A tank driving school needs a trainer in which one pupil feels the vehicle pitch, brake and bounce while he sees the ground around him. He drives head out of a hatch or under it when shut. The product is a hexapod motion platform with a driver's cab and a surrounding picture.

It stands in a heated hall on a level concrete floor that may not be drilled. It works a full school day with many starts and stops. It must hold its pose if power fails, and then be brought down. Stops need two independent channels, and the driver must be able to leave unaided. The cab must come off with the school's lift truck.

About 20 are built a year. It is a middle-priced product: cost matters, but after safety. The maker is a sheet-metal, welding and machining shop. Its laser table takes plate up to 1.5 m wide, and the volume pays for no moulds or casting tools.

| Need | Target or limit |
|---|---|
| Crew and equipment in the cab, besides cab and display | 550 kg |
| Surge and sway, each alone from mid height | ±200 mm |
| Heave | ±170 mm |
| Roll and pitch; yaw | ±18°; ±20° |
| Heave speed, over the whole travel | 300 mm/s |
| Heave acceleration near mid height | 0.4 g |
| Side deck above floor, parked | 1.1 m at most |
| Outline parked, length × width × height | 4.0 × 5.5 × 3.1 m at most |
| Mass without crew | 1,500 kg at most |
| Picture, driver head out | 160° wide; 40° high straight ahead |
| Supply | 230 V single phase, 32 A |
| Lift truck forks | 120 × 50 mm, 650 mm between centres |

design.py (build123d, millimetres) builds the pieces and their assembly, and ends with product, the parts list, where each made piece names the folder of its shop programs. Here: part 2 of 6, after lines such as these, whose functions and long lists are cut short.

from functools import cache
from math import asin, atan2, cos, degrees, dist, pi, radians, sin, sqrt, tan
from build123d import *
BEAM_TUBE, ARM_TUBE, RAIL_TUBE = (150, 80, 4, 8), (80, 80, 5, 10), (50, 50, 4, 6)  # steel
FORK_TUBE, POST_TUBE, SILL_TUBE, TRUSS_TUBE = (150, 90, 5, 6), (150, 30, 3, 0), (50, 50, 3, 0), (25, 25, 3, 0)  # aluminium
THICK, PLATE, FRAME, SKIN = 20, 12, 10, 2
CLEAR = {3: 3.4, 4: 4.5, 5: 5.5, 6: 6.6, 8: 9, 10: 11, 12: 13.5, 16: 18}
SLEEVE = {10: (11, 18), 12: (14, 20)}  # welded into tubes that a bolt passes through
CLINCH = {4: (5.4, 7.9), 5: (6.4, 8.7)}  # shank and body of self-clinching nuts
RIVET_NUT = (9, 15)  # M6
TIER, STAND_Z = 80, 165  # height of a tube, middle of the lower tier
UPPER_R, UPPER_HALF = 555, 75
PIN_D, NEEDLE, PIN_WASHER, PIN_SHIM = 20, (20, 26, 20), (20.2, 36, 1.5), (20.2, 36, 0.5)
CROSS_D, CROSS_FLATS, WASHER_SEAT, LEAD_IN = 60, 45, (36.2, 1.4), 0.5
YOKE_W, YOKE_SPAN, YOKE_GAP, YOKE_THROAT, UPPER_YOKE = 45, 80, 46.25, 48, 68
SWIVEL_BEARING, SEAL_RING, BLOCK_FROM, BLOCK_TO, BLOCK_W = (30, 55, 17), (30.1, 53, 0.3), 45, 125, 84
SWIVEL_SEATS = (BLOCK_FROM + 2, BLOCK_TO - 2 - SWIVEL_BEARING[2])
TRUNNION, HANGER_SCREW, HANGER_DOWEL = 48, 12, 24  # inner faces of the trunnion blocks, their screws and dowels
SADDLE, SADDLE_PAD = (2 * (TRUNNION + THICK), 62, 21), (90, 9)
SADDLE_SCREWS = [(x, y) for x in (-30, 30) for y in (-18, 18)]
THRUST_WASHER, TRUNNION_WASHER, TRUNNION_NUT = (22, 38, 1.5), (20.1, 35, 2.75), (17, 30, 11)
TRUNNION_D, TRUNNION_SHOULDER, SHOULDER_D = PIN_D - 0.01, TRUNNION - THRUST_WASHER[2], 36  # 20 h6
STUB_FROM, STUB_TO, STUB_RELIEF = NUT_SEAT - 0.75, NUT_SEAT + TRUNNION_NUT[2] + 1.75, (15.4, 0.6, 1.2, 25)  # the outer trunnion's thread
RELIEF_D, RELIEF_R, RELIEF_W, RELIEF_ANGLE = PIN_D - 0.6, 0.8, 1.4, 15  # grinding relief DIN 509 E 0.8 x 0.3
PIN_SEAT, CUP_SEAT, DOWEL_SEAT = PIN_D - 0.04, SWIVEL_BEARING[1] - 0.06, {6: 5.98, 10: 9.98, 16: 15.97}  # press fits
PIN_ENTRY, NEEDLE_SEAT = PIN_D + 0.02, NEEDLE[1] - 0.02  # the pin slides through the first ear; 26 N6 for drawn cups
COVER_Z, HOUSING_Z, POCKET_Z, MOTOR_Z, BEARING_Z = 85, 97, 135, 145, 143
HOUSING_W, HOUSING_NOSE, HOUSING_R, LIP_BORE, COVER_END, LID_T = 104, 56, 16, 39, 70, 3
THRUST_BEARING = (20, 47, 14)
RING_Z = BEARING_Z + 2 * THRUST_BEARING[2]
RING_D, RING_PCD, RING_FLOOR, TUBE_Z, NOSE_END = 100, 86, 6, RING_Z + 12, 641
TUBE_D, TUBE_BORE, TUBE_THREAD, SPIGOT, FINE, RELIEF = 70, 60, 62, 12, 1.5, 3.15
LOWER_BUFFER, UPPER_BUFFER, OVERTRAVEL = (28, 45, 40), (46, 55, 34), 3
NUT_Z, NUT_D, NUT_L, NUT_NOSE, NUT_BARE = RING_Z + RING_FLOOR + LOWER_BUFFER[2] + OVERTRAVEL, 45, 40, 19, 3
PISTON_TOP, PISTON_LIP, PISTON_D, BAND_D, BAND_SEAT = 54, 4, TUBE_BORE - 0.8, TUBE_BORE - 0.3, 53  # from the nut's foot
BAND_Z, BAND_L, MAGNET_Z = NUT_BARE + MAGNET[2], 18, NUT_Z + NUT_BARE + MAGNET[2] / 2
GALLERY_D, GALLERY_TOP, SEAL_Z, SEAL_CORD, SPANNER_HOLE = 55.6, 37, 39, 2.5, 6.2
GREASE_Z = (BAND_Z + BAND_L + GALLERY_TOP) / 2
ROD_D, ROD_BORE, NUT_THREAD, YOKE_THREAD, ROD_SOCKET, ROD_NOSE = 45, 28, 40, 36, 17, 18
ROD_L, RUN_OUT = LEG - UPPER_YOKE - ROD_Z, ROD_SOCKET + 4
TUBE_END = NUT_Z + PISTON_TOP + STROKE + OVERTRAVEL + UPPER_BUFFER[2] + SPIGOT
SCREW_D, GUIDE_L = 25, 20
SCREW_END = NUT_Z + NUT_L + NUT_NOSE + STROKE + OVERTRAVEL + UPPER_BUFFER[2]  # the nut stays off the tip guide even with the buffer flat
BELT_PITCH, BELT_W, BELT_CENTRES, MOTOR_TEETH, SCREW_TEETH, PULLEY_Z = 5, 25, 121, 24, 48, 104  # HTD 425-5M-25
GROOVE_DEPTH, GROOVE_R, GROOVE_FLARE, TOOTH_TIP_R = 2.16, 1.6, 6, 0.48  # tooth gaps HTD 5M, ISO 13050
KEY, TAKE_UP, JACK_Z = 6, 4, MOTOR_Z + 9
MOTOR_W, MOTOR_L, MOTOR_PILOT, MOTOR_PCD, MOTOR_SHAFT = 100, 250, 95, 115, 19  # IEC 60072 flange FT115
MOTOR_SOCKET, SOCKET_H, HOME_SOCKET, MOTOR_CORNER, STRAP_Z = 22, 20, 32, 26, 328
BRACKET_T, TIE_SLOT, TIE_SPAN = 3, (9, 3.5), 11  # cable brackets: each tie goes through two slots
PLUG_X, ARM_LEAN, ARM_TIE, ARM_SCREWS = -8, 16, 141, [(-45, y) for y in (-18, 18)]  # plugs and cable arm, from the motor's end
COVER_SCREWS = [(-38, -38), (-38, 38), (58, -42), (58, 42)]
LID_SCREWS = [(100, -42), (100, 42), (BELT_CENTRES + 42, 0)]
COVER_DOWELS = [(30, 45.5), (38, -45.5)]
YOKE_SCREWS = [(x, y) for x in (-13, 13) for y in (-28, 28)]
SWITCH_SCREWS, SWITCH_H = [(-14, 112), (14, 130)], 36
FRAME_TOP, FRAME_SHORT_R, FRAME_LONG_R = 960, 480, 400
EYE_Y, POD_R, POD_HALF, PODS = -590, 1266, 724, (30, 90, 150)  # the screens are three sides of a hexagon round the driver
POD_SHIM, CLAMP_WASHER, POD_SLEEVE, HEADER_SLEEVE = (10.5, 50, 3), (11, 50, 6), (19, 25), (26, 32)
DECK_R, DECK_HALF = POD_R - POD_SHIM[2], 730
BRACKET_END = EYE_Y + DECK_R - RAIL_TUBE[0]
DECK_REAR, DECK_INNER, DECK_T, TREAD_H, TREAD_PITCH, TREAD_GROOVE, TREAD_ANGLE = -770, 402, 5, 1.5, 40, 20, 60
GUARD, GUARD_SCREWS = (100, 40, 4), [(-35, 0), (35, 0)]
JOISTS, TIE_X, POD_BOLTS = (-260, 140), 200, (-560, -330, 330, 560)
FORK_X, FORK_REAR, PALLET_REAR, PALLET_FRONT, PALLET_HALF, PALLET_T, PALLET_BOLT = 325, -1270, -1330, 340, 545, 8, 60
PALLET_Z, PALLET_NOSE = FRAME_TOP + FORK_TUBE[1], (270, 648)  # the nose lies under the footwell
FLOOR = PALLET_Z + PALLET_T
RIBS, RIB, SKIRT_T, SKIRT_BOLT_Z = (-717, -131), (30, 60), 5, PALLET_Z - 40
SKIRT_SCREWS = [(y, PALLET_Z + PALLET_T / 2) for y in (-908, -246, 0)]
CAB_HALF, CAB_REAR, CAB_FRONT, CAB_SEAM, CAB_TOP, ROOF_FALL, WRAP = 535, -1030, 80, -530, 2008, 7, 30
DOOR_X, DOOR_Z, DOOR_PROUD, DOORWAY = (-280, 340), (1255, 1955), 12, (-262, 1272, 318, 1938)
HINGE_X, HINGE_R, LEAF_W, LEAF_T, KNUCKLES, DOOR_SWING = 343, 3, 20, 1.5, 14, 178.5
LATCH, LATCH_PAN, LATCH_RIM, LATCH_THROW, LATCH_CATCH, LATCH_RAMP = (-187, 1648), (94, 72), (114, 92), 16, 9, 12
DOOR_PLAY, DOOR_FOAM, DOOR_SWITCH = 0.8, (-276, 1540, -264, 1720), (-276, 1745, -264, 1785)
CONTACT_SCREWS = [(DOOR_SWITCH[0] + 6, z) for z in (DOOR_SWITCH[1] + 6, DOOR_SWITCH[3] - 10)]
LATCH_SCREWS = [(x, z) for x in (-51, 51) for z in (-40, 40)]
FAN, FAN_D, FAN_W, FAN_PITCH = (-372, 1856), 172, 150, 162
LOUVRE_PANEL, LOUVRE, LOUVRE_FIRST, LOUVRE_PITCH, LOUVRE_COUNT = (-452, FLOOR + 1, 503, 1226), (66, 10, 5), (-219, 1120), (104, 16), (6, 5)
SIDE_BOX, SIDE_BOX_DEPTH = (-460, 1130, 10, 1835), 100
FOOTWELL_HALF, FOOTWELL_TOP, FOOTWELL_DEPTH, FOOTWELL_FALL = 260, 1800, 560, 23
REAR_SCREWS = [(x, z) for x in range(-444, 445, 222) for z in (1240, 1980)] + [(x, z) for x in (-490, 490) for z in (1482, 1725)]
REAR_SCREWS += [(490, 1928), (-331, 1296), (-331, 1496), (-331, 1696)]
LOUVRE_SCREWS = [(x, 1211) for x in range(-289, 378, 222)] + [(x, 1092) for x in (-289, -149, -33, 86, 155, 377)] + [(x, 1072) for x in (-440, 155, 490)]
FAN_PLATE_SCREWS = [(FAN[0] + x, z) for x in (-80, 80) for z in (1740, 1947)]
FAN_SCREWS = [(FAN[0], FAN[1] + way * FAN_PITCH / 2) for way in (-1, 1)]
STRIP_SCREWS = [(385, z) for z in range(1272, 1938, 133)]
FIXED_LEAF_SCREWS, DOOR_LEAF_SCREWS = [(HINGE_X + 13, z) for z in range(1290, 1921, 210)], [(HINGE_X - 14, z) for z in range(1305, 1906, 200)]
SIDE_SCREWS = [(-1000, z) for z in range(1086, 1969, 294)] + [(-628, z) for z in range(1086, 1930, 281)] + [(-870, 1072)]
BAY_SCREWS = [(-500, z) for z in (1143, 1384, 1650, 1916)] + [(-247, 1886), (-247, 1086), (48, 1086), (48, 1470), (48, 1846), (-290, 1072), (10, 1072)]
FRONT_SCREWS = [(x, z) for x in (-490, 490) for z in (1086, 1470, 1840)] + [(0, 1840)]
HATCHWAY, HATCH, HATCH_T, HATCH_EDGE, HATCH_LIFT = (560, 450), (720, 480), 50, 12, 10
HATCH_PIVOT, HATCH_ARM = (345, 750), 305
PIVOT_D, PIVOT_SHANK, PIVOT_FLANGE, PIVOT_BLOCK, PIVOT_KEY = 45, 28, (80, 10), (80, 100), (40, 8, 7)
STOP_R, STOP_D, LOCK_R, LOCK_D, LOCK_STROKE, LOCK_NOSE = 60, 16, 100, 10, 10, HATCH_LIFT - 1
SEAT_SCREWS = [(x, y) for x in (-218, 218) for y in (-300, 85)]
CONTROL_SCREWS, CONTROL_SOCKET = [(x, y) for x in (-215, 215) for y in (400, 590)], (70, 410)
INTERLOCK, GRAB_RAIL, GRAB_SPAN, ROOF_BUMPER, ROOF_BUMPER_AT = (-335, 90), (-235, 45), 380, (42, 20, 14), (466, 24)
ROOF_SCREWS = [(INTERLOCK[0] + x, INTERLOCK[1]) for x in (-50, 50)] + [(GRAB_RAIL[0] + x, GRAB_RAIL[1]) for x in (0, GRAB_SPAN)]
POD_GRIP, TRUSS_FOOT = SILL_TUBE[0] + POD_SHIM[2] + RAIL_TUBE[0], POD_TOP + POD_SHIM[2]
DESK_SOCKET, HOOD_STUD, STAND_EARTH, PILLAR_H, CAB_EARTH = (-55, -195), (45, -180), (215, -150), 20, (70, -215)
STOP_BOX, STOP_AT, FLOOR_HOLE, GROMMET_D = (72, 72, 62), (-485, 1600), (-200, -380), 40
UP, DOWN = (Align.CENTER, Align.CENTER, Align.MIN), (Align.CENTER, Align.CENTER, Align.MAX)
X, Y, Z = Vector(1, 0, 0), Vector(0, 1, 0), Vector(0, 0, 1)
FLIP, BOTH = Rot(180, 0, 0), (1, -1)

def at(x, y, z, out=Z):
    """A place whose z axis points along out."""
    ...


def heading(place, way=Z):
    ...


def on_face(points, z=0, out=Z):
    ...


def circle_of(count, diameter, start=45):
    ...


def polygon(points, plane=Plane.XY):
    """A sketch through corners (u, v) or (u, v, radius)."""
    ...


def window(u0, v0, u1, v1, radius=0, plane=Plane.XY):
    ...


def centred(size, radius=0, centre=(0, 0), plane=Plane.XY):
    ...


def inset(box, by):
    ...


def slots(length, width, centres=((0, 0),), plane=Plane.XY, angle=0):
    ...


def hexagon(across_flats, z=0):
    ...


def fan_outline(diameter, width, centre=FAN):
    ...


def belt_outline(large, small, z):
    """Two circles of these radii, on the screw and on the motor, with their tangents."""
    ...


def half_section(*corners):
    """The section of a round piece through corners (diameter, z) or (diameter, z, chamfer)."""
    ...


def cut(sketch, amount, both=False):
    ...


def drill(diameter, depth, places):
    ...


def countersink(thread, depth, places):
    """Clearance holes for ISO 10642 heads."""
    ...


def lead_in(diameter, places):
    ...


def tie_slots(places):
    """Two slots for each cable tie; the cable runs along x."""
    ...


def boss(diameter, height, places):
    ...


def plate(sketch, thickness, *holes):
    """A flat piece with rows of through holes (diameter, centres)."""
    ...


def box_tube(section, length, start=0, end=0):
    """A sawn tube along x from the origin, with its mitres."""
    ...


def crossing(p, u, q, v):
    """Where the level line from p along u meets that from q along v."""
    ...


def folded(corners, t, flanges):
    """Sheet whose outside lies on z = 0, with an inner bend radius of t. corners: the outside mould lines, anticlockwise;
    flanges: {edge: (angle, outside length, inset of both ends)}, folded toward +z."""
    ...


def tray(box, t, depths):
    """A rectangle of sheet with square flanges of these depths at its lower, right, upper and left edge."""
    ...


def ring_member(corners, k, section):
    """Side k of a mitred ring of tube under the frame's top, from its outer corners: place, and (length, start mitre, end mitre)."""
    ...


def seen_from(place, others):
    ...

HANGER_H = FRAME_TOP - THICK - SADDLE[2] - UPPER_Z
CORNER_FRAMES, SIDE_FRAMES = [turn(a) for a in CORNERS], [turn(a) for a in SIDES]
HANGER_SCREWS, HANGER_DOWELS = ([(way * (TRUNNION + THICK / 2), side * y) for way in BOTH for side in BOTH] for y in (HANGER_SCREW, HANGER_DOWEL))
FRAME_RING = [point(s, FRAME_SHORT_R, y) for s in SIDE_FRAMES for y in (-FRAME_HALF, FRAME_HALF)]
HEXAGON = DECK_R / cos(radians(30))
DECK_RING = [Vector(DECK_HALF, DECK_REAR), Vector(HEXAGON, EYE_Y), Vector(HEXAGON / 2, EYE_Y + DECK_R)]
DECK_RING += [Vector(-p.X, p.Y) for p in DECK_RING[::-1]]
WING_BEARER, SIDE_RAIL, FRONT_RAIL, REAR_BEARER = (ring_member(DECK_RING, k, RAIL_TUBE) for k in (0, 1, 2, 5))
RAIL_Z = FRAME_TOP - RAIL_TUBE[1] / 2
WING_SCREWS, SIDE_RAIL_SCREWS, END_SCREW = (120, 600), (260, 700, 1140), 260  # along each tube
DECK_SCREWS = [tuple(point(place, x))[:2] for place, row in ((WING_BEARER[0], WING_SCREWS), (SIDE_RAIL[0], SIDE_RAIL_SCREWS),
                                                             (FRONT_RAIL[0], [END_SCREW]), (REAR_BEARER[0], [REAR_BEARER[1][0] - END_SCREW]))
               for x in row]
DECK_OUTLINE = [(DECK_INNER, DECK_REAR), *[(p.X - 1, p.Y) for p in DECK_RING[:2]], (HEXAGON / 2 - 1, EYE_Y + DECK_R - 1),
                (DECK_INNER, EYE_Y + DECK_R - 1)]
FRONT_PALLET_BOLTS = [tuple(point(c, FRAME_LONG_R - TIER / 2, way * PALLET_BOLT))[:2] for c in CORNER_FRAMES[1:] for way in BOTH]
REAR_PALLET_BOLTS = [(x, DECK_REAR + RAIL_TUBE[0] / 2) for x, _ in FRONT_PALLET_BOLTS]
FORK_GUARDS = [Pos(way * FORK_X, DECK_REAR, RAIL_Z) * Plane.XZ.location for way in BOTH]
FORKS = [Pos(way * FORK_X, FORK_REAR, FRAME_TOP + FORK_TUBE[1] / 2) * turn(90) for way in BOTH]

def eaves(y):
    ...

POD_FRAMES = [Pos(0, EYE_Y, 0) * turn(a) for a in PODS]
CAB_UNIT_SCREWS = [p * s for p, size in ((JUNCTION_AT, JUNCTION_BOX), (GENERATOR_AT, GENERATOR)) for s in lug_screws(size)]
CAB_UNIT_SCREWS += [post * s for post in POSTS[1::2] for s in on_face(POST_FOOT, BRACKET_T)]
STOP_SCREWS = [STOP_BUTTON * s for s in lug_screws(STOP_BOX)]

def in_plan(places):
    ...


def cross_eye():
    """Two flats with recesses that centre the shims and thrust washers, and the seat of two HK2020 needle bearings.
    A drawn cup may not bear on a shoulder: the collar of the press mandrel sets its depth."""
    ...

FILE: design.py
def lower_cross_section():
    journal, shoulder, end = SWIVEL_BEARING[0], SWIVEL_SEATS[0] - SEAL_RING[2], SWIVEL_SEATS[1] + SWIVEL_BEARING[2]
    return half_section((0, -24), (CROSS_D, -24, 7), (CROSS_D, 20), (40, 30), (40, shoulder, 0.5), (journal, shoulder), (journal, end - RELIEF),
                        (journal - 2.4, end - RELIEF), (journal - 2.4, end), (journal, end), (journal, end + 11, 1), (0, end + 11))


def make_lower_cross():
    with BuildPart() as p:
        revolve(lower_cross_section(), Axis.Z)
        cross_eye()
    return p.part


def upper_cross_section(journal=TRUNNION_D, root=RELIEF_R, face_stock=0):
    r, (neck, radius, width, slope), stub = journal / 2, STUB_RELIEF, TRUNNION_NUT[0] / 2
    edge, run_out = 0.6 + r - TRUNNION_D / 2, (r - RELIEF_D / 2) / tan(radians(RELIEF_ANGLE))
    half = lambda shoulder, end: [(CROSS_D / 2, 18), (SHOULDER_D / 2, 30), (SHOULDER_D / 2, TRUNNION_SHOULDER - 0.5), (SHOULDER_D / 2 - 0.5, shoulder),
                                  (RELIEF_D / 2, shoulder, root), (RELIEF_D / 2, TRUNNION_SHOULDER + RELIEF_W),
                                  (r, TRUNNION_SHOULDER + RELIEF_W + run_out), (r, end - edge), (r - edge, end)]
    inner = [*half(TRUNNION_SHOULDER, TRUNNION + THICK), (0, TRUNNION + THICK)]
    outer = [*half(TRUNNION_SHOULDER + face_stock, STUB_FROM), (neck / 2, STUB_FROM, root and radius), (neck / 2, STUB_FROM + width),
             (stub, STUB_FROM + width + (stub - neck / 2) / tan(radians(slope))), (stub, STUB_TO - 0.8), (stub - 0.8, STUB_TO), (0, STUB_TO)]
    return polygon([*[(x, -z, *c) for x, z, *c in inner[::-1]], *outer], Plane.XZ)


def make_upper_cross():
    # The outer block holds it both ways, between two PTFE-lined washers that the locknut preloads with 3 kN; the inner trunnion floats.
    # 7 kN along the trunnion is 12 MPa on a washer, which bears 60
    with BuildPart() as p:
        revolve(upper_cross_section(), Axis.Z)
        cross_eye()
    return p.part


PIN_SCREW = at(0, (YOKE_SPAN + YOKE_GAP) / 4, -PIN_D / 2 - 10, -Z)  # keeps the pressed pin from walking


def yoke(length):
    half = YOKE_W / 2
    extrude(window(-half, 0, half, length, plane=Plane.XZ), YOKE_SPAN / 2, both=True)
    boss(YOKE_W, YOKE_SPAN, [at(0, -YOKE_SPAN / 2, 0, Y)])
    cut(window(-YOKE_GAP / 2, -YOKE_W, YOKE_GAP / 2, YOKE_THROAT, 11, Plane.YZ), half, both=True)
    entry = [at(0, YOKE_SPAN / 2, 0, Y)]
    drill(PIN_SEAT, YOKE_SPAN, entry)
    drill(PIN_ENTRY, YOKE_SPAN / 2, entry)
    lead_in(PIN_ENTRY, entry)
    drill(6, PIN_D, [PIN_SCREW * Pos(0, 0, 5)])


def make_lower_yoke():
    with BuildPart() as p:
        yoke(COVER_Z)
        drill(8, 21, on_face(YOKE_SCREWS, COVER_Z))
        drill(6.8, 25, on_face(YOKE_SCREWS, COVER_Z))
    return p.part


def make_upper_yoke():
    with BuildPart() as p:
        yoke(UPPER_YOKE)
        drill(YOKE_THREAD, UPPER_YOKE - YOKE_THROAT + 5, [at(0, 0, UPPER_YOKE)])
        drill(8, YOKE_SPAN / 2, [at(0, YOKE_SPAN / 2, UPPER_YOKE - 10, Y)])
    return p.part


def make_trunnion_block():
    half = SADDLE[1] / 2
    on_top = lambda x: [at(way * x, HANGER_H, THICK / 2, Y) for way in BOTH]
    with BuildPart() as p:
        plate(polygon([(-half, HANGER_H), (-half, HANGER_H - 20), (-23, 8, 20), (-23, -23, 22), (23, -23, 22), (23, 8, 20), (half, HANGER_H - 20),
                       (half, HANGER_H)]), THICK, (NEEDLE_SEAT, [(0, 0)]))
        lead_in(NEEDLE_SEAT, [Pos(0, 0, THICK)])
        drill(8, 16, on_top(HANGER_SCREW))
        drill(6.8, 20, on_top(HANGER_SCREW))
        drill(6.02, 12, on_top(HANGER_DOWEL))
    return p.part


def make_trunnion_saddle():
    # Keeps both trunnion blocks in line on one milled face. Only its middle pad meets the welded bracket, well clear of the beads
    length, width, height = SADDLE
    with BuildPart() as p:
        plate(centred(SADDLE), height, (10, SADDLE_SCREWS), (CLEAR[8], HANGER_SCREWS), (DOWEL_SEAT[6], HANGER_DOWELS), (DOWEL_SEAT[10], [(0, 0)]))
        for way in BOTH:
            cut(window(way * SADDLE_PAD[0] / 2, -width, way * length, width, plane=Plane.XY.offset(height)), -SADDLE_PAD[1])
    return p.part


# ================================================================ Actuator
def housing_outline(z):
    return window(-HOUSING_W / 2, -HOUSING_W / 2, BELT_CENTRES + HOUSING_NOSE, HOUSING_W / 2, HOUSING_R, Plane.XY.offset(z))


def make_belt_cover():
    # The leg's foot
    t, half = HOUSING_Z - COVER_Z, HOUSING_W / 2
    with BuildPart() as p:
        plate(polygon([(-half, -half, HOUSING_R), (COVER_END, -half), (COVER_END, half), (-half, half, HOUSING_R)]), t, (6.02, COVER_DOWELS))
        countersink(8, t, on_face(COVER_SCREWS, 0, -Z) + on_face(YOKE_SCREWS, t))
    return p.part


def make_belt_lid():
    # Carries no load: it comes off a leg in place, to see and tension the belt or to change the motor
    half, start, end = HOUSING_W / 2, COVER_END + 1, BELT_CENTRES + HOUSING_NOSE
    with BuildPart() as p:
        plate(polygon([(start, -half), (end, -half, HOUSING_R), (end, half, HOUSING_R), (start, half)]), LID_T, (6, LID_SCREWS))
    return p.part


def make_belt_housing():
    pocket, deck, seat, top = (z - HOUSING_Z for z in (POCKET_Z, MOTOR_Z, BEARING_Z, RING_Z + 2))
    motor_screws = [(BELT_CENTRES + x, y) for x, y in circle_of(4, MOTOR_PCD)]
    switch_screws = [at(-HOUSING_W / 2, y, z - HOUSING_Z, -X) for y, z in SWITCH_SCREWS]
    with BuildPart() as p:
        extrude(housing_outline(0), deck)
        boss(RING_D, top - deck, [Pos(0, 0, deck)])
        cut(belt_outline(42.5, 25, 0), pocket)
        seat_d = THRUST_BEARING[1]  # seat of two 7204 bearings
        revolve(half_section((0, 0), (LIP_BORE, 0), (LIP_BORE, seat), (seat_d, seat), (seat_d, top - 0.5), (seat_d + 1, top), (0, top)), Axis.Z,
                mode=Mode.SUBTRACT)
        drill(8, 18, on_face(circle_of(4, RING_PCD), top))
        drill(6.8, 22, on_face(circle_of(4, RING_PCD), top))
        # The motor slides in slots; a jack screw in the boss pushes it out to tension the belt
        drill(6, 15, [at(RING_D / 2, 0, JACK_Z - HOUSING_Z, X)])
        cut(slots(MOTOR_PILOT + 0.1 + TAKE_UP, MOTOR_PILOT + 0.1, [(BELT_CENTRES, 0)], Plane.XY.offset(deck)), -3)
        drill(44, deck, [at(BELT_CENTRES, 0, deck)])
        cut(slots(CLEAR[8] + TAKE_UP, CLEAR[8], motor_screws), deck)
        cut(slots(14 + TAKE_UP, 14, motor_screws), pocket - 2)
        drill(8, 21, on_face(COVER_SCREWS, 0, -Z))
        drill(6.8, 25, on_face(COVER_SCREWS, 0, -Z))
        drill(5, 10, on_face(LID_SCREWS, 0, -Z))
        drill(4.2, 14, on_face(LID_SCREWS, 0, -Z))
        drill(DOWEL_SEAT[6], 13, on_face(COVER_DOWELS, 0, -Z))
        drill(5, 14, switch_screws)
    return p.part


def make_bearing_ring():
    top, pilot, (bore, outer, _) = TUBE_Z - RING_Z, THRUST_BEARING[1] - 0.04, LOWER_BUFFER
    with BuildPart() as p:
        revolve(half_section((bore, 1), (LIP_BORE, 1), (LIP_BORE, 0), (pilot, 0, 0.4), (pilot, 2.3), (RING_D, 2.3, 0.5), (RING_D, top, 1),
                             (TUBE_THREAD - 2.4, top), (TUBE_THREAD - 2.4, top + RELIEF), (TUBE_THREAD, top + RELIEF), (TUBE_THREAD, top + SPIGOT, 1),
                             (54, top + SPIGOT, 1), (54, top + 2), (outer + 0.4, top - 3), (outer + 0.4, RING_FLOOR), (bore, RING_FLOOR)), Axis.Z)
        drill(CLEAR[8], top, on_face(circle_of(4, RING_PCD), top))
    return p.part


GREASE_PORT, VENT_PORTS = at(-TUBE_D / 2, 0, NUT_Z + GREASE_Z, -X), [at(TUBE_D / 2, 0, z, X) for z in (NUT_Z - 8, TUBE_END - 24)]


def make_actuator_tube():
    length, thread = TUBE_END - TUBE_Z, SPIGOT + 3
    with BuildPart() as p:
        revolve(half_section((TUBE_THREAD, 0), (TUBE_D, 0, 0.5), (TUBE_D, length, 0.5), (TUBE_THREAD, length), (TUBE_THREAD, length - thread),
                             (TUBE_BORE, length - thread), (TUBE_BORE, thread), (TUBE_THREAD, thread)), Axis.Z)
        drill(6, 8, seen_from(Pos(0, 0, TUBE_Z), [GREASE_PORT]))
        drill(12, 8, seen_from(Pos(0, 0, TUBE_Z), VENT_PORTS))  # a breather on each side of the piston
    return p.part


BUSH, WIPER = (ROD_D + 0.15, 52, 20), (ROD_D, 55, 7)  # the press fit and the rod's chrome leave 0.07 of play


def make_nose_cap():
    top = NOSE_END - TUBE_END
    seat = top - WIPER[2]
    with BuildPart() as p:
        revolve(half_section((ROD_D + 1, -SPIGOT), (TUBE_THREAD, -SPIGOT, 1), (TUBE_THREAD, -RELIEF), (TUBE_THREAD - 2.4, -RELIEF),
                             (TUBE_THREAD - 2.4, 0), (76, 0, 1), (76, top, 4), (WIPER[1], top, 0.5), (WIPER[1], seat),
                             (BUSH[1], seat, 0.5), (BUSH[1], seat - BUSH[2]), (ROD_D + 1, seat - BUSH[2])), Axis.Z)
        drill(6, 6, [at(0, way * 38, 9, Y * way) for way in BOTH])  # for a pin spanner
        with Locations(*[at(0, way * 32, 9, -Y * way) for way in BOTH]):
            Cone(3, 0, 1.8, align=UP, mode=Mode.SUBTRACT)
    return p.part


def make_nose_bush():
    with BuildPart() as p:
        revolve(half_section((BUSH[0], 0, 0.5), (BUSH[1] + 0.09, 0, 0.8), (BUSH[1] + 0.09, BUSH[2], 0.8), (BUSH[0], BUSH[2], 0.5)), Axis.Z)
    return p.part


PISTON_SCREWS = [at(0, ROD_D / 2 + 6, z, Y) for z in (GREASE_Z, PISTON_TOP - 5.5)]


def piston_section():
    seal = [(PISTON_D, SEAL_Z), (GALLERY_D, SEAL_Z), (GALLERY_D, SEAL_Z + RELIEF), (PISTON_D, SEAL_Z + RELIEF)]
    lip = [(ROD_D + 0.1, NUT_L + PISTON_LIP), (NUT_THREAD + 0.3, NUT_L + PISTON_LIP), (NUT_THREAD + 0.3, NUT_L), (NUT_D + 0.3, NUT_L)]
    return half_section((NUT_D + 0.3, NUT_BARE, 0.5), (BAND_SEAT, NUT_BARE, 0.5), (BAND_SEAT, BAND_Z + BAND_L), (GALLERY_D, BAND_Z + BAND_L),
                        (GALLERY_D, GALLERY_TOP), (PISTON_D, GALLERY_TOP), *seal, (PISTON_D, PISTON_TOP, 0.5), (ROD_D + 0.1, PISTON_TOP, 0.5), *lip)


def make_piston():
    # The rod screws onto the ball nut's nose and clamps the piston's lip; a set screw on each of the two locks the joint.
    # With the leg parked, the nipple opens into the gallery between wear band and O-ring. The two holes, which the pin spanner sets in line
    # with those of the nut, lead the grease on
    with BuildPart() as p:
        revolve(piston_section(), Axis.Z)
        drill(6, 10, [place * Pos(0, 0, 2) for place in PISTON_SCREWS])
        drill(SPANNER_HOLE, 12, [at(way * PISTON_D / 2, 0, GREASE_Z, X * way) for way in BOTH])
    return p.part


def make_piston_seal():
    with BuildPart() as p:
        Torus((GALLERY_D + SEAL_CORD) / 2, SEAL_CORD / 2)
    return p.part


def make_wear_band():
    # Guides the piston in the tube
    with BuildPart() as p:
        revolve(half_section((BAND_SEAT - 0.1, 0, 0.5), (BAND_D, 0, 1), (BAND_D, BAND_L, 1), (BAND_SEAT - 0.1, BAND_L, 0.5)), Axis.Z)
    return p.part


def make_rod():
    with BuildPart() as p:
        revolve(half_section((ROD_BORE, RUN_OUT, 1), (NUT_THREAD - FINE, RUN_OUT), (NUT_THREAD - FINE, ROD_SOCKET), (NUT_THREAD, ROD_SOCKET),
                             (NUT_THREAD, 0), (ROD_D, 0, 0.3), (ROD_D, ROD_L, 1.5), (YOKE_THREAD - 2.4, ROD_L),
                             (YOKE_THREAD - 2.4, ROD_L + RELIEF), (YOKE_THREAD, ROD_L + RELIEF), (YOKE_THREAD, ROD_L + ROD_NOSE, 1),
                             (ROD_BORE, ROD_L + ROD_NOSE)), Axis.Z)
        drill(SPANNER_HOLE, 12, [at(0, way * ROD_D / 2, RUN_OUT + 6, Y * way) for way in BOTH])  # they also vent the rod, and never reach the bush
    return p.part


def make_rod_plug():
    # Keeps dirt off the screw; its ribs are drawn as a plain shank
    with BuildPart() as p:
        revolve(half_section((0, 0), (ROD_BORE - 4, 0), (ROD_BORE - 4, -12), (ROD_BORE + 0.2, -12, 1), (ROD_BORE + 0.2, 0), (32, 0), (32, 2, 0.5),
                             (0, 2)), Axis.Z)
    return p.part


def make_tip_guide():
    # Steadies the screw's free end inside the rod
    with BuildPart() as p:
        revolve(half_section((12.02, 0), (ROD_BORE - 0.3, 0, 1), (ROD_BORE - 0.3, GUIDE_L, 1), (12.02, GUIDE_L)), Axis.Z)
    return p.part


def make_ring(bore, outer, width):
    with BuildPart() as p:
        revolve(half_section((bore, 0), (outer, 0), (outer, width), (bore, width)), Axis.Z)
    return p.part


def make_circlip():
    with BuildPart() as p:
        revolve(half_section((11.5, 0), (15, 0), (15, 1), (11.5, 1)), Axis.Z)
        plate(window(6, -4, 9, 4, 1), 1, (1.7, [(7.5, -2.3), (7.5, 2.3)]))
        cut(window(0, -0.6, 10, 0.6), 1)
    return p.part


def make_lower_buffer():
    # Polyurethane of 95 Shore A; the whole end face of the ball nut lands on it
    return make_ring(*LOWER_BUFFER)


def make_upper_buffer():
    # Polyurethane of 95 Shore A; the piston's top lands on it
    return make_ring(*UPPER_BUFFER)


def pulley_d(teeth):
    """Outside diameter of an HTD 5M pulley."""
    return round(teeth * BELT_PITCH / pi - 1.14, 2)


def pulley_teeth(teeth):
    """The outline of an HTD 5M pulley: round roots, flared flanks and rounded tips."""
    rim, flare = pulley_d(teeth) / 2, radians(GROOVE_FLARE)
    x, y = rim - GROOVE_DEPTH + GROOVE_R * (1 - sin(flare)), GROOVE_R * cos(flare)
    with BuildSketch() as gap:
        with BuildLine():
            ThreePointArc((x, y), (rim - GROOVE_DEPTH, 0), (x, -y))
            Polyline((x, -y), (x + 2, -y - 2 * tan(flare)), (x + 2, y + 2 * tan(flare)), (x, y))
        make_face()
    with BuildSketch() as sketch:
        Circle(rim)
        with PolarLocations(0, teeth):
            add(gap.sketch, mode=Mode.SUBTRACT)
        fillet([v for v in sketch.vertices() if Vector(v).length > rim - 0.01], TOOTH_TIP_R)
    return sketch.sketch


def keyway(bore, length):
    """DIN 6885 keyway for a 6 x 6 key."""
    cut(window(0, -KEY / 2, bore / 2 + 2.8, KEY / 2), length)


def make_screw_pulley():
    face, length = BELT_W + 2, BEARING_Z - PULLEY_Z
    with BuildPart() as p:
        extrude(pulley_teeth(SCREW_TEETH), face)
        revolve(half_section((0, face), (81, face), (81, face + 3), (30, face + 3), (30, length, 0.5), (0, length)), Axis.Z)
        drill(20.02, length, [Pos(0, 0, length)])
        drill(50, 10, [FLIP])
        keyway(20, length)
    return p.part


def make_motor_pulley():
    length = MOTOR_Z - 3 - PULLEY_Z
    with BuildPart() as p:
        extrude(pulley_teeth(MOTOR_TEETH), BELT_W + 3)
        boss(30, length, [Pos()])
        drill(MOTOR_SHAFT + 0.02, length, [Pos(0, 0, length)])
        keyway(MOTOR_SHAFT, length)
    return p.part


def make_pulley_flange():
    # Clamps the motor pulley, and guides the belt on the side opposite the screw pulley's flange
    return make_ring(CLEAR[6], 44, SKIN)


def make_belt():
    large, small = pulley_d(SCREW_TEETH) / 2, pulley_d(MOTOR_TEETH) / 2
    with BuildPart() as p:
        extrude(belt_outline(large + 1.7, small + 1.7, 0), BELT_W)
        cut(belt_outline(large, small, 0), BELT_W)
    return p.part


KEY_L, KEY_Z = 22, 126


def key_outline(x, z=0):
    return slots(KEY_L, KEY, [(0, z)], Plane.YZ.offset(x), 90)


def make_key():
    with BuildPart() as p:
        extrude(key_outline(0), KEY)
    return p.part


def make_ball_screw():
    tip = SCREW_END + GUIDE_L
    with BuildPart() as p:
        revolve(half_section((0, PULLEY_Z + 1), (20, PULLEY_Z + 1, 0.8), (20, RING_Z), (SCREW_D, RING_Z), (SCREW_D, SCREW_END, 1), (12, SCREW_END),
                             (12, tip), (11.5, tip), (11.5, tip + 1.1), (12, tip + 1.1),
                             (12, tip + 4, 0.5), (0, tip + 4)), Axis.Z)
        cut(key_outline(10 - 3.5, KEY_Z), KEY)
    return p.part


def make_ball_nut():
    with BuildPart() as p:
        revolve(half_section((SCREW_D + 0.1, 0), (NUT_D, 0, 0.5), (NUT_D, NUT_L), (NUT_THREAD, NUT_L), (NUT_THREAD, NUT_L + NUT_NOSE, 1),
                             (SCREW_D + 0.1, NUT_L + NUT_NOSE)), Axis.Z)
        ports = [at(way * NUT_D / 2, 0, GREASE_Z, X * way) for way in BOTH]
        drill(SPANNER_HOLE, 4, ports)
        drill(2, 12, ports)
    return p.part


def make_motor():
    half = MOTOR_W / 2
    body = [(x * a, y * b) for x, y in ((1, 1), (-1, 1), (-1, -1), (1, -1)) for a, b in ((half, half - MOTOR_CORNER), (half - MOTOR_CORNER, half))[:: x * y]]
    with BuildPart() as p:
        plate(centred((MOTOR_W, MOTOR_W), 8), 16, (8, circle_of(4, MOTOR_PCD)))
        extrude(polygon(body), MOTOR_L - 55)
        extrude(centred((MOTOR_W, MOTOR_W), 18, plane=Plane.XY.offset(MOTOR_L - 55)), 20)
        revolve(half_section((0, MOTOR_L - 35), (94, MOTOR_L - 35), (94, MOTOR_L, 4), (0, MOTOR_L)), Axis.Z)  # resolver cover
        boss(MOTOR_PILOT, 2.5, [at(0, 0, 0, -Z)])
        drill(25.1, 62.5, [at(0, 0, -2.5, -Z)])
        boss(23, SOCKET_H, [Pos(PLUG_X, MOTOR_SOCKET, MOTOR_L)])  # M23 power and brake
        boss(17, SOCKET_H, [Pos(PLUG_X, -MOTOR_SOCKET, MOTOR_L)])  # M17 resolver, thermistor and home switch
        boss(8, 10, [Pos(HOME_SOCKET, 0, MOTOR_L)])  # M8 input for the home switch
        drill(5, 10, [at(-half, y, MOTOR_L + z, -X) for z, y in ARM_SCREWS])
    return p.part


def make_motor_strap():
    half, flat = MOTOR_W / 2, MOTOR_W / 2 - MOTOR_CORNER
    side = [(BELT_CENTRES - flat, half), (BELT_CENTRES + flat, half), (BELT_CENTRES + half, flat)]
    slope = atan2(half, side[0][0]) - asin(TUBE_D / 2 / dist((0, 0), side[0]))
    inside = polygon([(-TUBE_D / 2 / sin(slope), 0, TUBE_D / 2), *side, *[(x, -y) for x, y in side[::-1]]])
    with BuildSketch() as outside:
        add(inside)
        offset(amount=0.8)
    with BuildPart() as p:
        extrude(outside.sketch, 10)
        cut(inside, 10)
    return p.part


ARM_TIES = [Rot(0, -ARM_LEAN, 0) * Pos(ARM_TIE, -way * MOTOR_SOCKET, BRACKET_T) for way in BOTH]


def make_cable_arm():
    # Holds both cables behind the motor's plugs
    start, half = ARM_SCREWS[0][0] - 10, MOTOR_SOCKET + 11
    with BuildPart() as p:
        folded([(start, -half), (0, -half), (0, half), (start, half)], BRACKET_T, {1: (ARM_LEAN, ARM_TIE + 8, 0)})
        drill(6, BRACKET_T, on_face(ARM_SCREWS, BRACKET_T))
        cut(window(15, -MOTOR_SOCKET, ARM_TIE - 12, MOTOR_SOCKET, 10, Plane(Rot(0, -ARM_LEAN, 0))), BRACKET_T)
        tie_slots(ARM_TIES)
    return p.part


def make_motor_shaft():
    with BuildPart() as p:
        revolve(half_section((6, -40), (MOTOR_SHAFT, -40, 0.5), (MOTOR_SHAFT, -3), (25, -3), (25, 59.9), (0, 59.9), (0, -22), (6, -22)), Axis.Z)
        cut(key_outline(MOTOR_SHAFT / 2 - 3.5, KEY_Z - MOTOR_Z), KEY)
    return p.part


def make_home_switch():
    """Stands on the belt housing; its nose reaches along the tube to the piston's magnet, with one sensor for home and one for the lower limit."""
    base = -HOUSING_W / 2
    screws = [at(base - SWITCH_H, y, z, -X) for y, z in SWITCH_SCREWS]
    with BuildPart() as p:
        extrude(window(base - SWITCH_H, -24, base, 24, 4, Plane.XY.offset(COVER_Z)), MOTOR_Z - COVER_Z)
        nose = [(base - 10, MOTOR_Z), (base, MOTOR_Z), (base, MAGNET_Z - 12), (-TUBE_D / 2 - 1, MAGNET_Z - 12), (-TUBE_D / 2 - 1, MAGNET_Z + 10),
                (base + 4, MAGNET_Z + 10), (base - 10, MAGNET_Z - 8)]
        extrude(polygon(nose, Plane.XZ), 9, both=True)
        drill(CLEAR[5], SWITCH_H, screws)
        drill(10, 7, screws)
    return p.part


def make_limit_switch():
    """Sits on the tube in its own band, just beyond the piston's magnet at full stroke."""
    with BuildPart() as p:
        extrude(window(-TUBE_D / 2 - 14, -12, -TUBE_D / 2 + 4, 12, 3), 18, both=True)
        boss(TUBE_D + 1.6, 10, [Pos(0, 0, -5)])
        drill(TUBE_D, 36, [Pos(0, 0, 18)])
    return p.part


def make_port_fitting(thread, diameter, height):
    """A grease nipple or a breather."""
    with BuildPart() as p:
        extrude(hexagon(diameter + 1), 4)
        revolve(half_section((0, -4), (thread, -4), (thread, 2), (diameter, 2), (diameter, height, 1.5), (0, height)), Axis.Z)
    return p.part


def make_locknut(thread, outer, width):
    """DIN 981, with its narrow face on z = 0."""
    with BuildPart() as p:
        revolve(half_section((thread, 0), (outer - 7, 0), (outer, 2), (outer, width), (thread, width)), Axis.Z)
        with PolarLocations(outer / 2, 4):
            Box(4, 5, width, align=UP, mode=Mode.SUBTRACT)
    return p.part


# ================================================================ Moving frame
def make_frame_end():
    with BuildPart() as p:
        box_tube(ARM_TUBE, *ring_member(FRAME_RING, 0, ARM_TUBE)[1])
    return p.part


def make_frame_side():
    cuts = ring_member(FRAME_RING, 1, ARM_TUBE)[1]
    with BuildPart() as p:
        box_tube(ARM_TUBE, *cuts)
        drill(SLEEVE[12][1], TIER, on_face([(cuts[0] / 2 + way * PALLET_BOLT, 0) for way in BOTH], TIER / 2))
        drill(5, ARM_TUBE[2], [at(cuts[0] / 2, TIER / 2, 0, Y)])  # earth point
    return p.part


def make_upper_bracket():
    joints = on_face([(UPPER_R, hand * UPPER_HALF) for hand in BOTH], THICK)
    with BuildPart() as p:
        extrude(polygon([(FRAME_SHORT_R, -175), (BRACKET_END, -130), (BRACKET_END, 130), (FRAME_SHORT_R, 175)]), THICK)
        countersink(10, THICK, [joint * screw for joint in joints for screw in on_face(SADDLE_SCREWS)])
        drill(10.2, THICK, joints)  # each saddle's dowel finds its hole as the frame comes down
    return p.part


def make_frame_gusset():
    under, rail, tube = -THICK, -RAIL_TUBE[1], -TIER
    with BuildPart() as p:
        extrude(polygon([(FRAME_SHORT_R, under), (BRACKET_END, under), (BRACKET_END, rail), (735, rail), (735, rail - 8), (680, tube - 22),
                         (FRAME_SHORT_R - 50, tube - 22), (FRAME_SHORT_R - 70, tube), (FRAME_SHORT_R, tube)]), PLATE)
    return p.part


def deck_rail(member, screws):
    """A tube of the deck's rim, drilled for rivet nuts through both walls so that it fits either side."""
    box_tube(RAIL_TUBE, *member[1])
    drill(RIVET_NUT[0], RAIL_TUBE[1], on_face([(x, 0) for x in screws], RAIL_TUBE[1] / 2))


def pod_bolt_places(pod):
    return [pod * at(POD_R + SILL_TUBE[0], y, RAIL_Z, X) for y in POD_BOLTS]


def make_rear_bearer():
    with BuildPart() as p:
        deck_rail(REAR_BEARER, (END_SCREW, REAR_BEARER[1][0] - END_SCREW))
        drill(SLEEVE[12][1], RAIL_TUBE[1], seen_from(REAR_BEARER[0], on_face(REAR_PALLET_BOLTS, FRAME_TOP)))
        drill(5, RAIL_TUBE[2], seen_from(REAR_BEARER[0], [guard * screw for guard in FORK_GUARDS for screw in on_face(GUARD_SCREWS)]))
    return p.part


def make_fork_guard():
    # Takes the knock of a fork that misses its tube
    with BuildPart() as p:
        plate(centred(GUARD, 4), GUARD[2], (6, GUARD_SCREWS))
    return p.part


def make_wing_bearer():
    with BuildPart() as p:
        deck_rail(WING_BEARER, WING_SCREWS)
    return p.part


def make_side_rail():
    with BuildPart() as p:
        deck_rail(SIDE_RAIL, SIDE_RAIL_SCREWS)
        drill(SLEEVE[10][1], POD_GRIP, seen_from(SIDE_RAIL[0], pod_bolt_places(POD_FRAMES[0])))
    return p.part


def make_front_rail():
    with BuildPart() as p:
        deck_rail(FRONT_RAIL, (END_SCREW, FRONT_RAIL[1][0] - END_SCREW))
        drill(SLEEVE[10][1], POD_GRIP, seen_from(FRONT_RAIL[0], pod_bolt_places(POD_FRAMES[1])))
    return p.part


def make_frame_sleeve():
    return make_ring(*SLEEVE[12], TIER)


def make_bearer_sleeve():
    return make_ring(*SLEEVE[12], RAIL_TUBE[1])


def make_rail_sleeve():
    return make_ring(*SLEEVE[10], RAIL_TUBE[0])


def make_pod_sleeve():
    return make_ring(*POD_SLEEVE, SILL_TUBE[0])


def make_header_sleeve():
    return make_ring(*HEADER_SLEEVE, POST_TUBE[1])


def make_stay_sleeve():
    return make_ring(*SLEEVE[10], TRUSS_TUBE[1])


def make_clamp_washer():
    return make_ring(*CLAMP_WASHER)


def make_deck_joist():
    # Under the deck
    with BuildPart() as p:
        box_tube(RAIL_TUBE, DECK_R - RAIL_TUBE[0] + EYE_Y * sin(radians(PODS[0])) - FRAME_LONG_R)
    return p.part


def make_rear_tie():
    # Under the pallet
    with BuildPart() as p:
        box_tube(RAIL_TUBE, -DECK_REAR - RAIL_TUBE[0] - FRAME_LONG_R)
    return p.part


def make_deck_strut():
    # From an upper bracket to the wing bearer
    way, wing = heading(SIDE_FRAMES[0], X), heading(WING_BEARER[0], X)
    end = crossing(Vector(), way, DECK_RING[0] + Z.cross(wing) * RAIL_TUBE[0], wing)
    with BuildPart() as p:
        box_tube(RAIL_TUBE, end.length - BRACKET_END, 0, 90 - way.get_angle(wing))
    return p.part


def tread_grooves():
    """Two crossed sets of grooves over the deck: a face with a hole for each diamond that stays."""
    dx, dy = TREAD_PITCH / 2 / sin(radians(TREAD_ANGLE)), TREAD_PITCH / 2 / cos(radians(TREAD_ANGLE))
    corners, size = [Vector(c) for c in DECK_OUTLINE], 1 - TREAD_GROOVE / TREAD_PITCH
    grid = [Vector(i * dx, j * dy) for i in range(int(HEXAGON / dx) + 2)
            for j in range(int(DECK_REAR / dy) - 1, int((EYE_Y + DECK_R) / dy) + 2) if (i + j) % 2]
    centres = [c for c in grid if all((b - a).normalized().cross(c - a).Z > -dy for a, b in zip(corners, [*corners[1:], corners[0]]))]
    return Face(Wire.make_rect(3 * HEXAGON, 3 * HEXAGON), [Wire.make_polygon([c + tip * size for tip in (X * dx, Y * dy, -X * dx, -Y * dy)])
                                                           for c in centres])


@cache
def make_right_deck():
    # The shop stocks no rolled tread plate, so the diamonds are routed
    with BuildPart() as p:
        plate(polygon(DECK_OUTLINE), DECK_T, (CLEAR[6], DECK_SCREWS))
        drill(TREAD_GROOVE, TREAD_H, on_face(DECK_SCREWS, DECK_T))
        extrude(Pos(0, 0, DECK_T - TREAD_H) * tread_grooves(), DECK_T, dir=Z, mode=Mode.SUBTRACT)
    return p.part

def mirrored(piece, about=Plane.YZ):
    with BuildPart() as p:
        mirror(piece, about)
    return p.part


def make_left_deck():
    return mirrored(make_right_deck())


# ================================================================ Pallet and cab
def make_right_fork_tube():
    bolts = [(x, y) for x, y in FRONT_PALLET_BOLTS + REAR_PALLET_BOLTS if x > 0]
    with BuildPart() as p:
        box_tube(FORK_TUBE, PALLET_FRONT - FORK_REAR)
        drill(CLEAR[12], FORK_TUBE[2], seen_from(FORKS[0], on_face(bolts, FRAME_TOP, -Z)))
        drill(24, FORK_TUBE[2], seen_from(FORKS[0], on_face(bolts, PALLET_Z)))  # the bolt and its key pass through
    return p.part


def make_left_fork_tube():
    return mirrored(make_right_fork_tube(), Plane.XZ)


def make_pallet_plate():
    half = PALLET_HALF - SKIRT_T
    edge = [(half, PALLET_REAR, 10), (half, CAB_FRONT + 70, 10), (FORK_X + FORK_TUBE[0] / 2 + 10, PALLET_FRONT, 10),
            (PALLET_NOSE[0], PALLET_FRONT, 10), (*PALLET_NOSE, 10)]
    with BuildPart() as p:
        plate(polygon(edge + [(-x, y, r) for x, y, r in edge[::-1]]), PALLET_T,
              (24, FRONT_PALLET_BOLTS + REAR_PALLET_BOLTS), (GROMMET_D, [FLOOR_HOLE]), (50, [CONTROL_SOCKET]), (CLEAR[8], SEAT_SCREWS + CONTROL_SCREWS),
              (5, [*in_plan(CAB_UNIT_SCREWS), CAB_EARTH]))
        screws = [at(way * half, y, z - PALLET_Z, X * way) for way in BOTH for y, z in SKIRT_SCREWS]
        drill(4, 13, screws)
        drill(3.3, 16, screws)
    return p.part


def make_pallet_rib():
    # Under the pallet's edge
    length = PALLET_HALF - SKIRT_T - FORK_X - FORK_TUBE[0] / 2
    with BuildPart() as p:
        extrude(centred(RIB, plane=Plane.YZ), length)
        bolt = [at(length, 0, SKIRT_BOLT_Z - PALLET_Z + RIB[1] / 2, X)]
        drill(10, 24, bolt)
        drill(8.5, 28, bolt)
    return p.part


def make_pallet_skirt():
    low = PALLET_Z - RIB[1]
    with BuildPart() as p:
        plate(polygon([(PALLET_REAR + 15, FLOOR), (PALLET_REAR + 15, PALLET_Z - 10), (CAB_REAR, low), (CAB_FRONT + 60, low, 5), (CAB_FRONT + 60, FLOOR)]),
              SKIRT_T, (CLEAR[10], [(y, SKIRT_BOLT_Z) for y in RIBS]))
        cut(slots(5 + PALLET_T, 5, [(y, FLOOR) for y, _ in SKIRT_SCREWS], angle=90), SKIRT_T)
    return p.part


FRAME_X = CAB_HALF - SKIN - FRAME  # inner faces of the side frames


def make_rear_frame():
    # Carries the rear panels and the door
    with BuildPart() as p:
        plate(window(-FRAME_X, FLOOR, FRAME_X, CAB_TOP - 2), FRAME, (6, REAR_SCREWS + LOUVRE_SCREWS + FAN_PLATE_SCREWS + STRIP_SCREWS),
              (4, CONTACT_SCREWS))
        for opening in (DOORWAY, (-465, 1272, -355, 1712), (-400, 1108, 440, 1195), (410, 1272, 466, 1900)):
            cut(window(*opening, 12), FRAME)
        cut(fan_outline(FAN_D + 4, FAN_W + 4), FRAME)
    return p.part


def make_side_frame():
    # Carries the side panels and the roof
    rear, front = CAB_REAR + 2 * SKIN, CAB_FRONT - SKIN
    with BuildPart() as p:
        plate(polygon([(rear, FLOOR), (front, FLOOR), (front, eaves(front)), (rear, eaves(rear))]), FRAME, (6, SIDE_SCREWS + BAY_SCREWS))
        for y0, y1 in ((-965, -655), (-600, -528), (-470, 18)):
            cut(polygon([(y0, FLOOR + 60, 20), (y1, FLOOR + 60, 20), (y1, eaves(y1) - 60, 20), (y0, eaves(y0) - 60, 20)]), FRAME)
    return p.part


def make_front_frame():
    # Carries the front panel
    top = round(eaves(CAB_FRONT)) - 1
    with BuildPart() as p:
        plate(window(-FRAME_X, FLOOR, FRAME_X, top), FRAME, (6, FRONT_SCREWS), (5, [(s.position.X, s.position.Z) for s in STOP_SCREWS]))
        cut(window(*inset((-FRAME_X, FLOOR, FRAME_X, top), 60), 80), FRAME)
        cut(window(-FOOTWELL_HALF, FLOOR, FOOTWELL_HALF, FOOTWELL_TOP), FRAME)
    return p.part


def make_roof():
    with BuildPart() as p:
        plate(window(SKIN - CAB_HALF, 12, CAB_HALF - SKIN, round((CAB_FRONT - CAB_REAR) / cos(radians(ROOF_FALL))), 4), FRAME,
              (CLEAR[8], ROOF_SCREWS), (20.5, [INTERLOCK]), (PIVOT_D + 2, [HATCH_PIVOT]),
              (DOWEL_SEAT[STOP_D], [(HATCH_PIVOT[0], HATCH_PIVOT[1] + STOP_R)]), (20, [(HATCH_PIVOT[0], HATCH_PIVOT[1] + LOCK_R)]))
        cut(slots(*HATCHWAY, [(0, HATCH_PIVOT[1])]), FRAME)
    return p.part


def make_rear_panel():
    half = CAB_HALF - WRAP - 1
    with BuildPart() as p:
        plate(polygon([(-half, FLOOR + 1), (LOUVRE_PANEL[0] - 3, FLOOR + 1), (LOUVRE_PANEL[0] - 3, LOUVRE_PANEL[3] + 1), (half, LOUVRE_PANEL[3] + 1),
                       (half, CAB_TOP - 1), (-half, CAB_TOP - 1)]), SKIN,
              (7, REAR_SCREWS + FAN_PLATE_SCREWS + STRIP_SCREWS))
        cut(window(*DOORWAY, 12), SKIN)
        cut(fan_outline(FAN_D + 4, FAN_W + 4), SKIN)
    return p.part


def make_louvre_panel():
    length, width, height = LOUVRE
    centres = [(LOUVRE_FIRST[0] + i * LOUVRE_PITCH[0], LOUVRE_FIRST[1] + j * LOUVRE_PITCH[1]) for i in range(LOUVRE_COUNT[0])
               for j in range(LOUVRE_COUNT[1])]
    with BuildPart() as hood:
        extrude(polygon([(-width / 2, 0), (width / 2, 0), (-width / 2, height)], Plane.YZ), length / 2, both=True)
        extrude(polygon([(-length / 2, 0), (length / 2, 0), (0, length / 2)], Plane.XZ), width, both=True, mode=Mode.INTERSECT)
    with BuildPart() as p:
        plate(window(*LOUVRE_PANEL), SKIN, (7, LOUVRE_SCREWS))
        with Locations(*on_face(centres, SKIN)):
            add(hood.part)
        with Locations(*centres):
            add(hood.part, mode=Mode.SUBTRACT)
    return p.part


def make_left_side_panel():
    with BuildPart() as p:
        folded([(CAB_REAR, FLOOR + 1), (CAB_SEAM, FLOOR + 1), (CAB_SEAM, eaves(CAB_SEAM)), (CAB_REAR, CAB_TOP)], SKIN, {3: (90, WRAP, 0)})
        drill(7, SKIN, on_face(SIDE_SCREWS, SKIN))
    return p.part


def make_right_side_panel():
    return mirrored(make_left_side_panel())


def bay_panel():
    rear, front = CAB_SEAM + 1.5, CAB_FRONT - SKIN - 0.5
    plate(polygon([(rear, FLOOR + 1), (front, FLOOR + 1), (front, eaves(front)), (rear, eaves(rear))]), SKIN, (7, BAY_SCREWS))


def make_left_bay_panel():
    with BuildPart() as p:
        bay_panel()
    return p.part


def make_right_bay_panel():
    with BuildPart() as p:
        bay_panel()
        cut(window(*inset(SIDE_BOX, 15), 10), SKIN)
    return p.part


def make_side_box():
    y0, z0, y1, z1 = SIDE_BOX
    with BuildPart() as p:
        tray((-y1, z0, -y0, z1), SKIN, [SIDE_BOX_DEPTH] * 4)
    return p.part


def make_front_panel():
    with BuildPart() as p:
        plate(window(-CAB_HALF, FLOOR + 1, CAB_HALF, round(eaves(CAB_FRONT)) - 1), SKIN, (7, FRONT_SCREWS))
        cut(window(10 - FOOTWELL_HALF, FLOOR - 20, FOOTWELL_HALF - 10, FOOTWELL_TOP - 15, 10), SKIN)
    return p.part


FOOTWELL_NOSE = FOOTWELL_TOP - FOOTWELL_DEPTH * tan(radians(FOOTWELL_FALL))


def make_footwell():
    # Top and end of the room for legs and controls, drawn from its bend
    length = FOOTWELL_DEPTH / cos(radians(FOOTWELL_FALL)) - SKIN * tan(radians(FOOTWELL_FALL))
    with BuildPart() as p:
        folded([(-FOOTWELL_HALF, 0), (FOOTWELL_HALF, 0), (FOOTWELL_HALF, length), (-FOOTWELL_HALF, length)], SKIN,
               {0: (90 - FOOTWELL_FALL, FOOTWELL_NOSE - FLOOR - 1, 0)})
    return p.part


def make_footwell_cheek():
    end = CAB_FRONT + FOOTWELL_DEPTH + 3
    with BuildPart() as p:
        extrude(polygon([(CAB_FRONT, FLOOR + 1), (end, FLOOR + 1), (end, FOOTWELL_NOSE + 2, 6), (CAB_FRONT, FOOTWELL_TOP + 3)]), SKIN)
    return p.part


def make_door():
    with BuildPart() as p:
        tray((-DOOR_X[1], DOOR_Z[0], -DOOR_X[0], DOOR_Z[1]), SKIN, [DOOR_PROUD - DOOR_PLAY] * 4)
        drill(CLINCH[4][0], SKIN, on_face([(-x, z) for x, z in DOOR_LEAF_SCREWS], SKIN))
        drill(CLEAR[4], SKIN, on_face([(-LATCH[0] - x, LATCH[1] + z) for x, z in LATCH_SCREWS], SKIN))
        cut(centred((LATCH_PAN[0] + 1, LATCH_PAN[1] + 1), 12, (-LATCH[0], LATCH[1])), SKIN)
    return p.part


def make_hinge_strip():
    with BuildPart() as p:
        plate(window(HINGE_X + 4, DOOR_Z[0], 407, DOOR_Z[1], 2), DOOR_PROUD, (7, STRIP_SCREWS), (4, FIXED_LEAF_SCREWS))
    return p.part


def make_hinge_leaf(way):
    """One leaf of the piano hinge, drawn like the rear wall: the fixed one (1) has the pin."""
    length = DOOR_Z[1] - DOOR_Z[0]
    pitch = length / KNUCKLES
    with BuildPart() as p:
        plate(window(HINGE_X + way * (HINGE_R + 0.5), DOOR_Z[0], HINGE_X + way * LEAF_W, DOOR_Z[1]), LEAF_T,
              (5, FIXED_LEAF_SCREWS if way > 0 else DOOR_LEAF_SCREWS))
        for k in range(way < 0, KNUCKLES, 2):
            z = DOOR_Z[0] + k * pitch + 0.1
            boss(2 * HINGE_R, pitch - 0.2, [at(HINGE_X, z, HINGE_R, Y)])
            extrude(window(HINGE_X + way, z, HINGE_X + way * (HINGE_R + 1), z + pitch - 0.2), LEAF_T)
        if way > 0:
            boss(3, length - 0.2, [at(HINGE_X, DOOR_Z[0] + 0.1, HINGE_R, Y)])
        else:
            drill(3.1, length, [at(HINGE_X, DOOR_Z[1], HINGE_R, Y)])
    return p.part


BOLT_DEPTH = DOOR_PROUD + SKIN + FRAME + DOOR_PLAY  # the latch's bolt catches behind the rear frame


def make_latch():
    with BuildPart() as p:
        extrude(centred(LATCH_RIM, 5, plane=Plane.XY.offset(-SKIN)), -5)
        drill(4, 5, on_face(LATCH_SCREWS, -SKIN))
        extrude(centred(LATCH_PAN, 12), -BOLT_DEPTH - 14)
        cut(centred((LATCH_PAN[0] - 8, LATCH_PAN[1] - 8), 8, plane=Plane.XY.offset(LEAF_T)), -18)
        extrude(window(-38, -27, 10, 27, 4, Plane.XY.offset(1)), -18)  # paddle
        cut(window(-50, -10.1, 20, 10.1, plane=Plane.XY.offset(0.1 - BOLT_DEPTH)), -10.2)
    return p.part


def make_latch_bezel():
    with BuildPart() as p:
        plate(centred(LATCH_RIM, 5), LEAF_T, (CLEAR[4], LATCH_SCREWS))
        cut(centred((LATCH_PAN[0] - 8, LATCH_PAN[1] - 8), 8), LEAF_T)
    return p.part


def make_latch_bolt():
    tip = DOORWAY[0] - LATCH[0] - LATCH_CATCH
    with BuildPart() as p:
        extrude(polygon([(tip, -BOLT_DEPTH), (20 - LATCH_THROW, -BOLT_DEPTH), (20 - LATCH_THROW, -BOLT_DEPTH - 10), (tip + LATCH_RAMP, -BOLT_DEPTH - 10),
                         (tip, -BOLT_DEPTH - 1)], Plane.XZ), 10, both=True)
    return p.part


def make_door_foam():
    # 15 thick when free; it holds the door against its latch
    with BuildPart() as p:
        extrude(window(*DOOR_FOAM, plane=Plane.XY.offset(-0.3)), DOOR_PROUD - SKIN + 0.3)
    return p.part


def make_door_contact():
    """The coded magnet in the door, or its switch behind the rear frame."""
    with BuildPart() as p:
        plate(window(*DOOR_SWITCH, 2), 8, (CLEAR[4], CONTACT_SCREWS))
    return p.part


def make_fan_plate():
    with BuildPart() as p:
        plate(window(FAN[0] - 90, 1728, FAN[0] + 90, 1959, 4), SKIN, (7, FAN_PLATE_SCREWS), (CLEAR[4], FAN_SCREWS))
        cut(fan_outline(150, 132), SKIN)
        extrude(slots(150, 7, [FAN], angle=-15), SKIN)
    return p.part
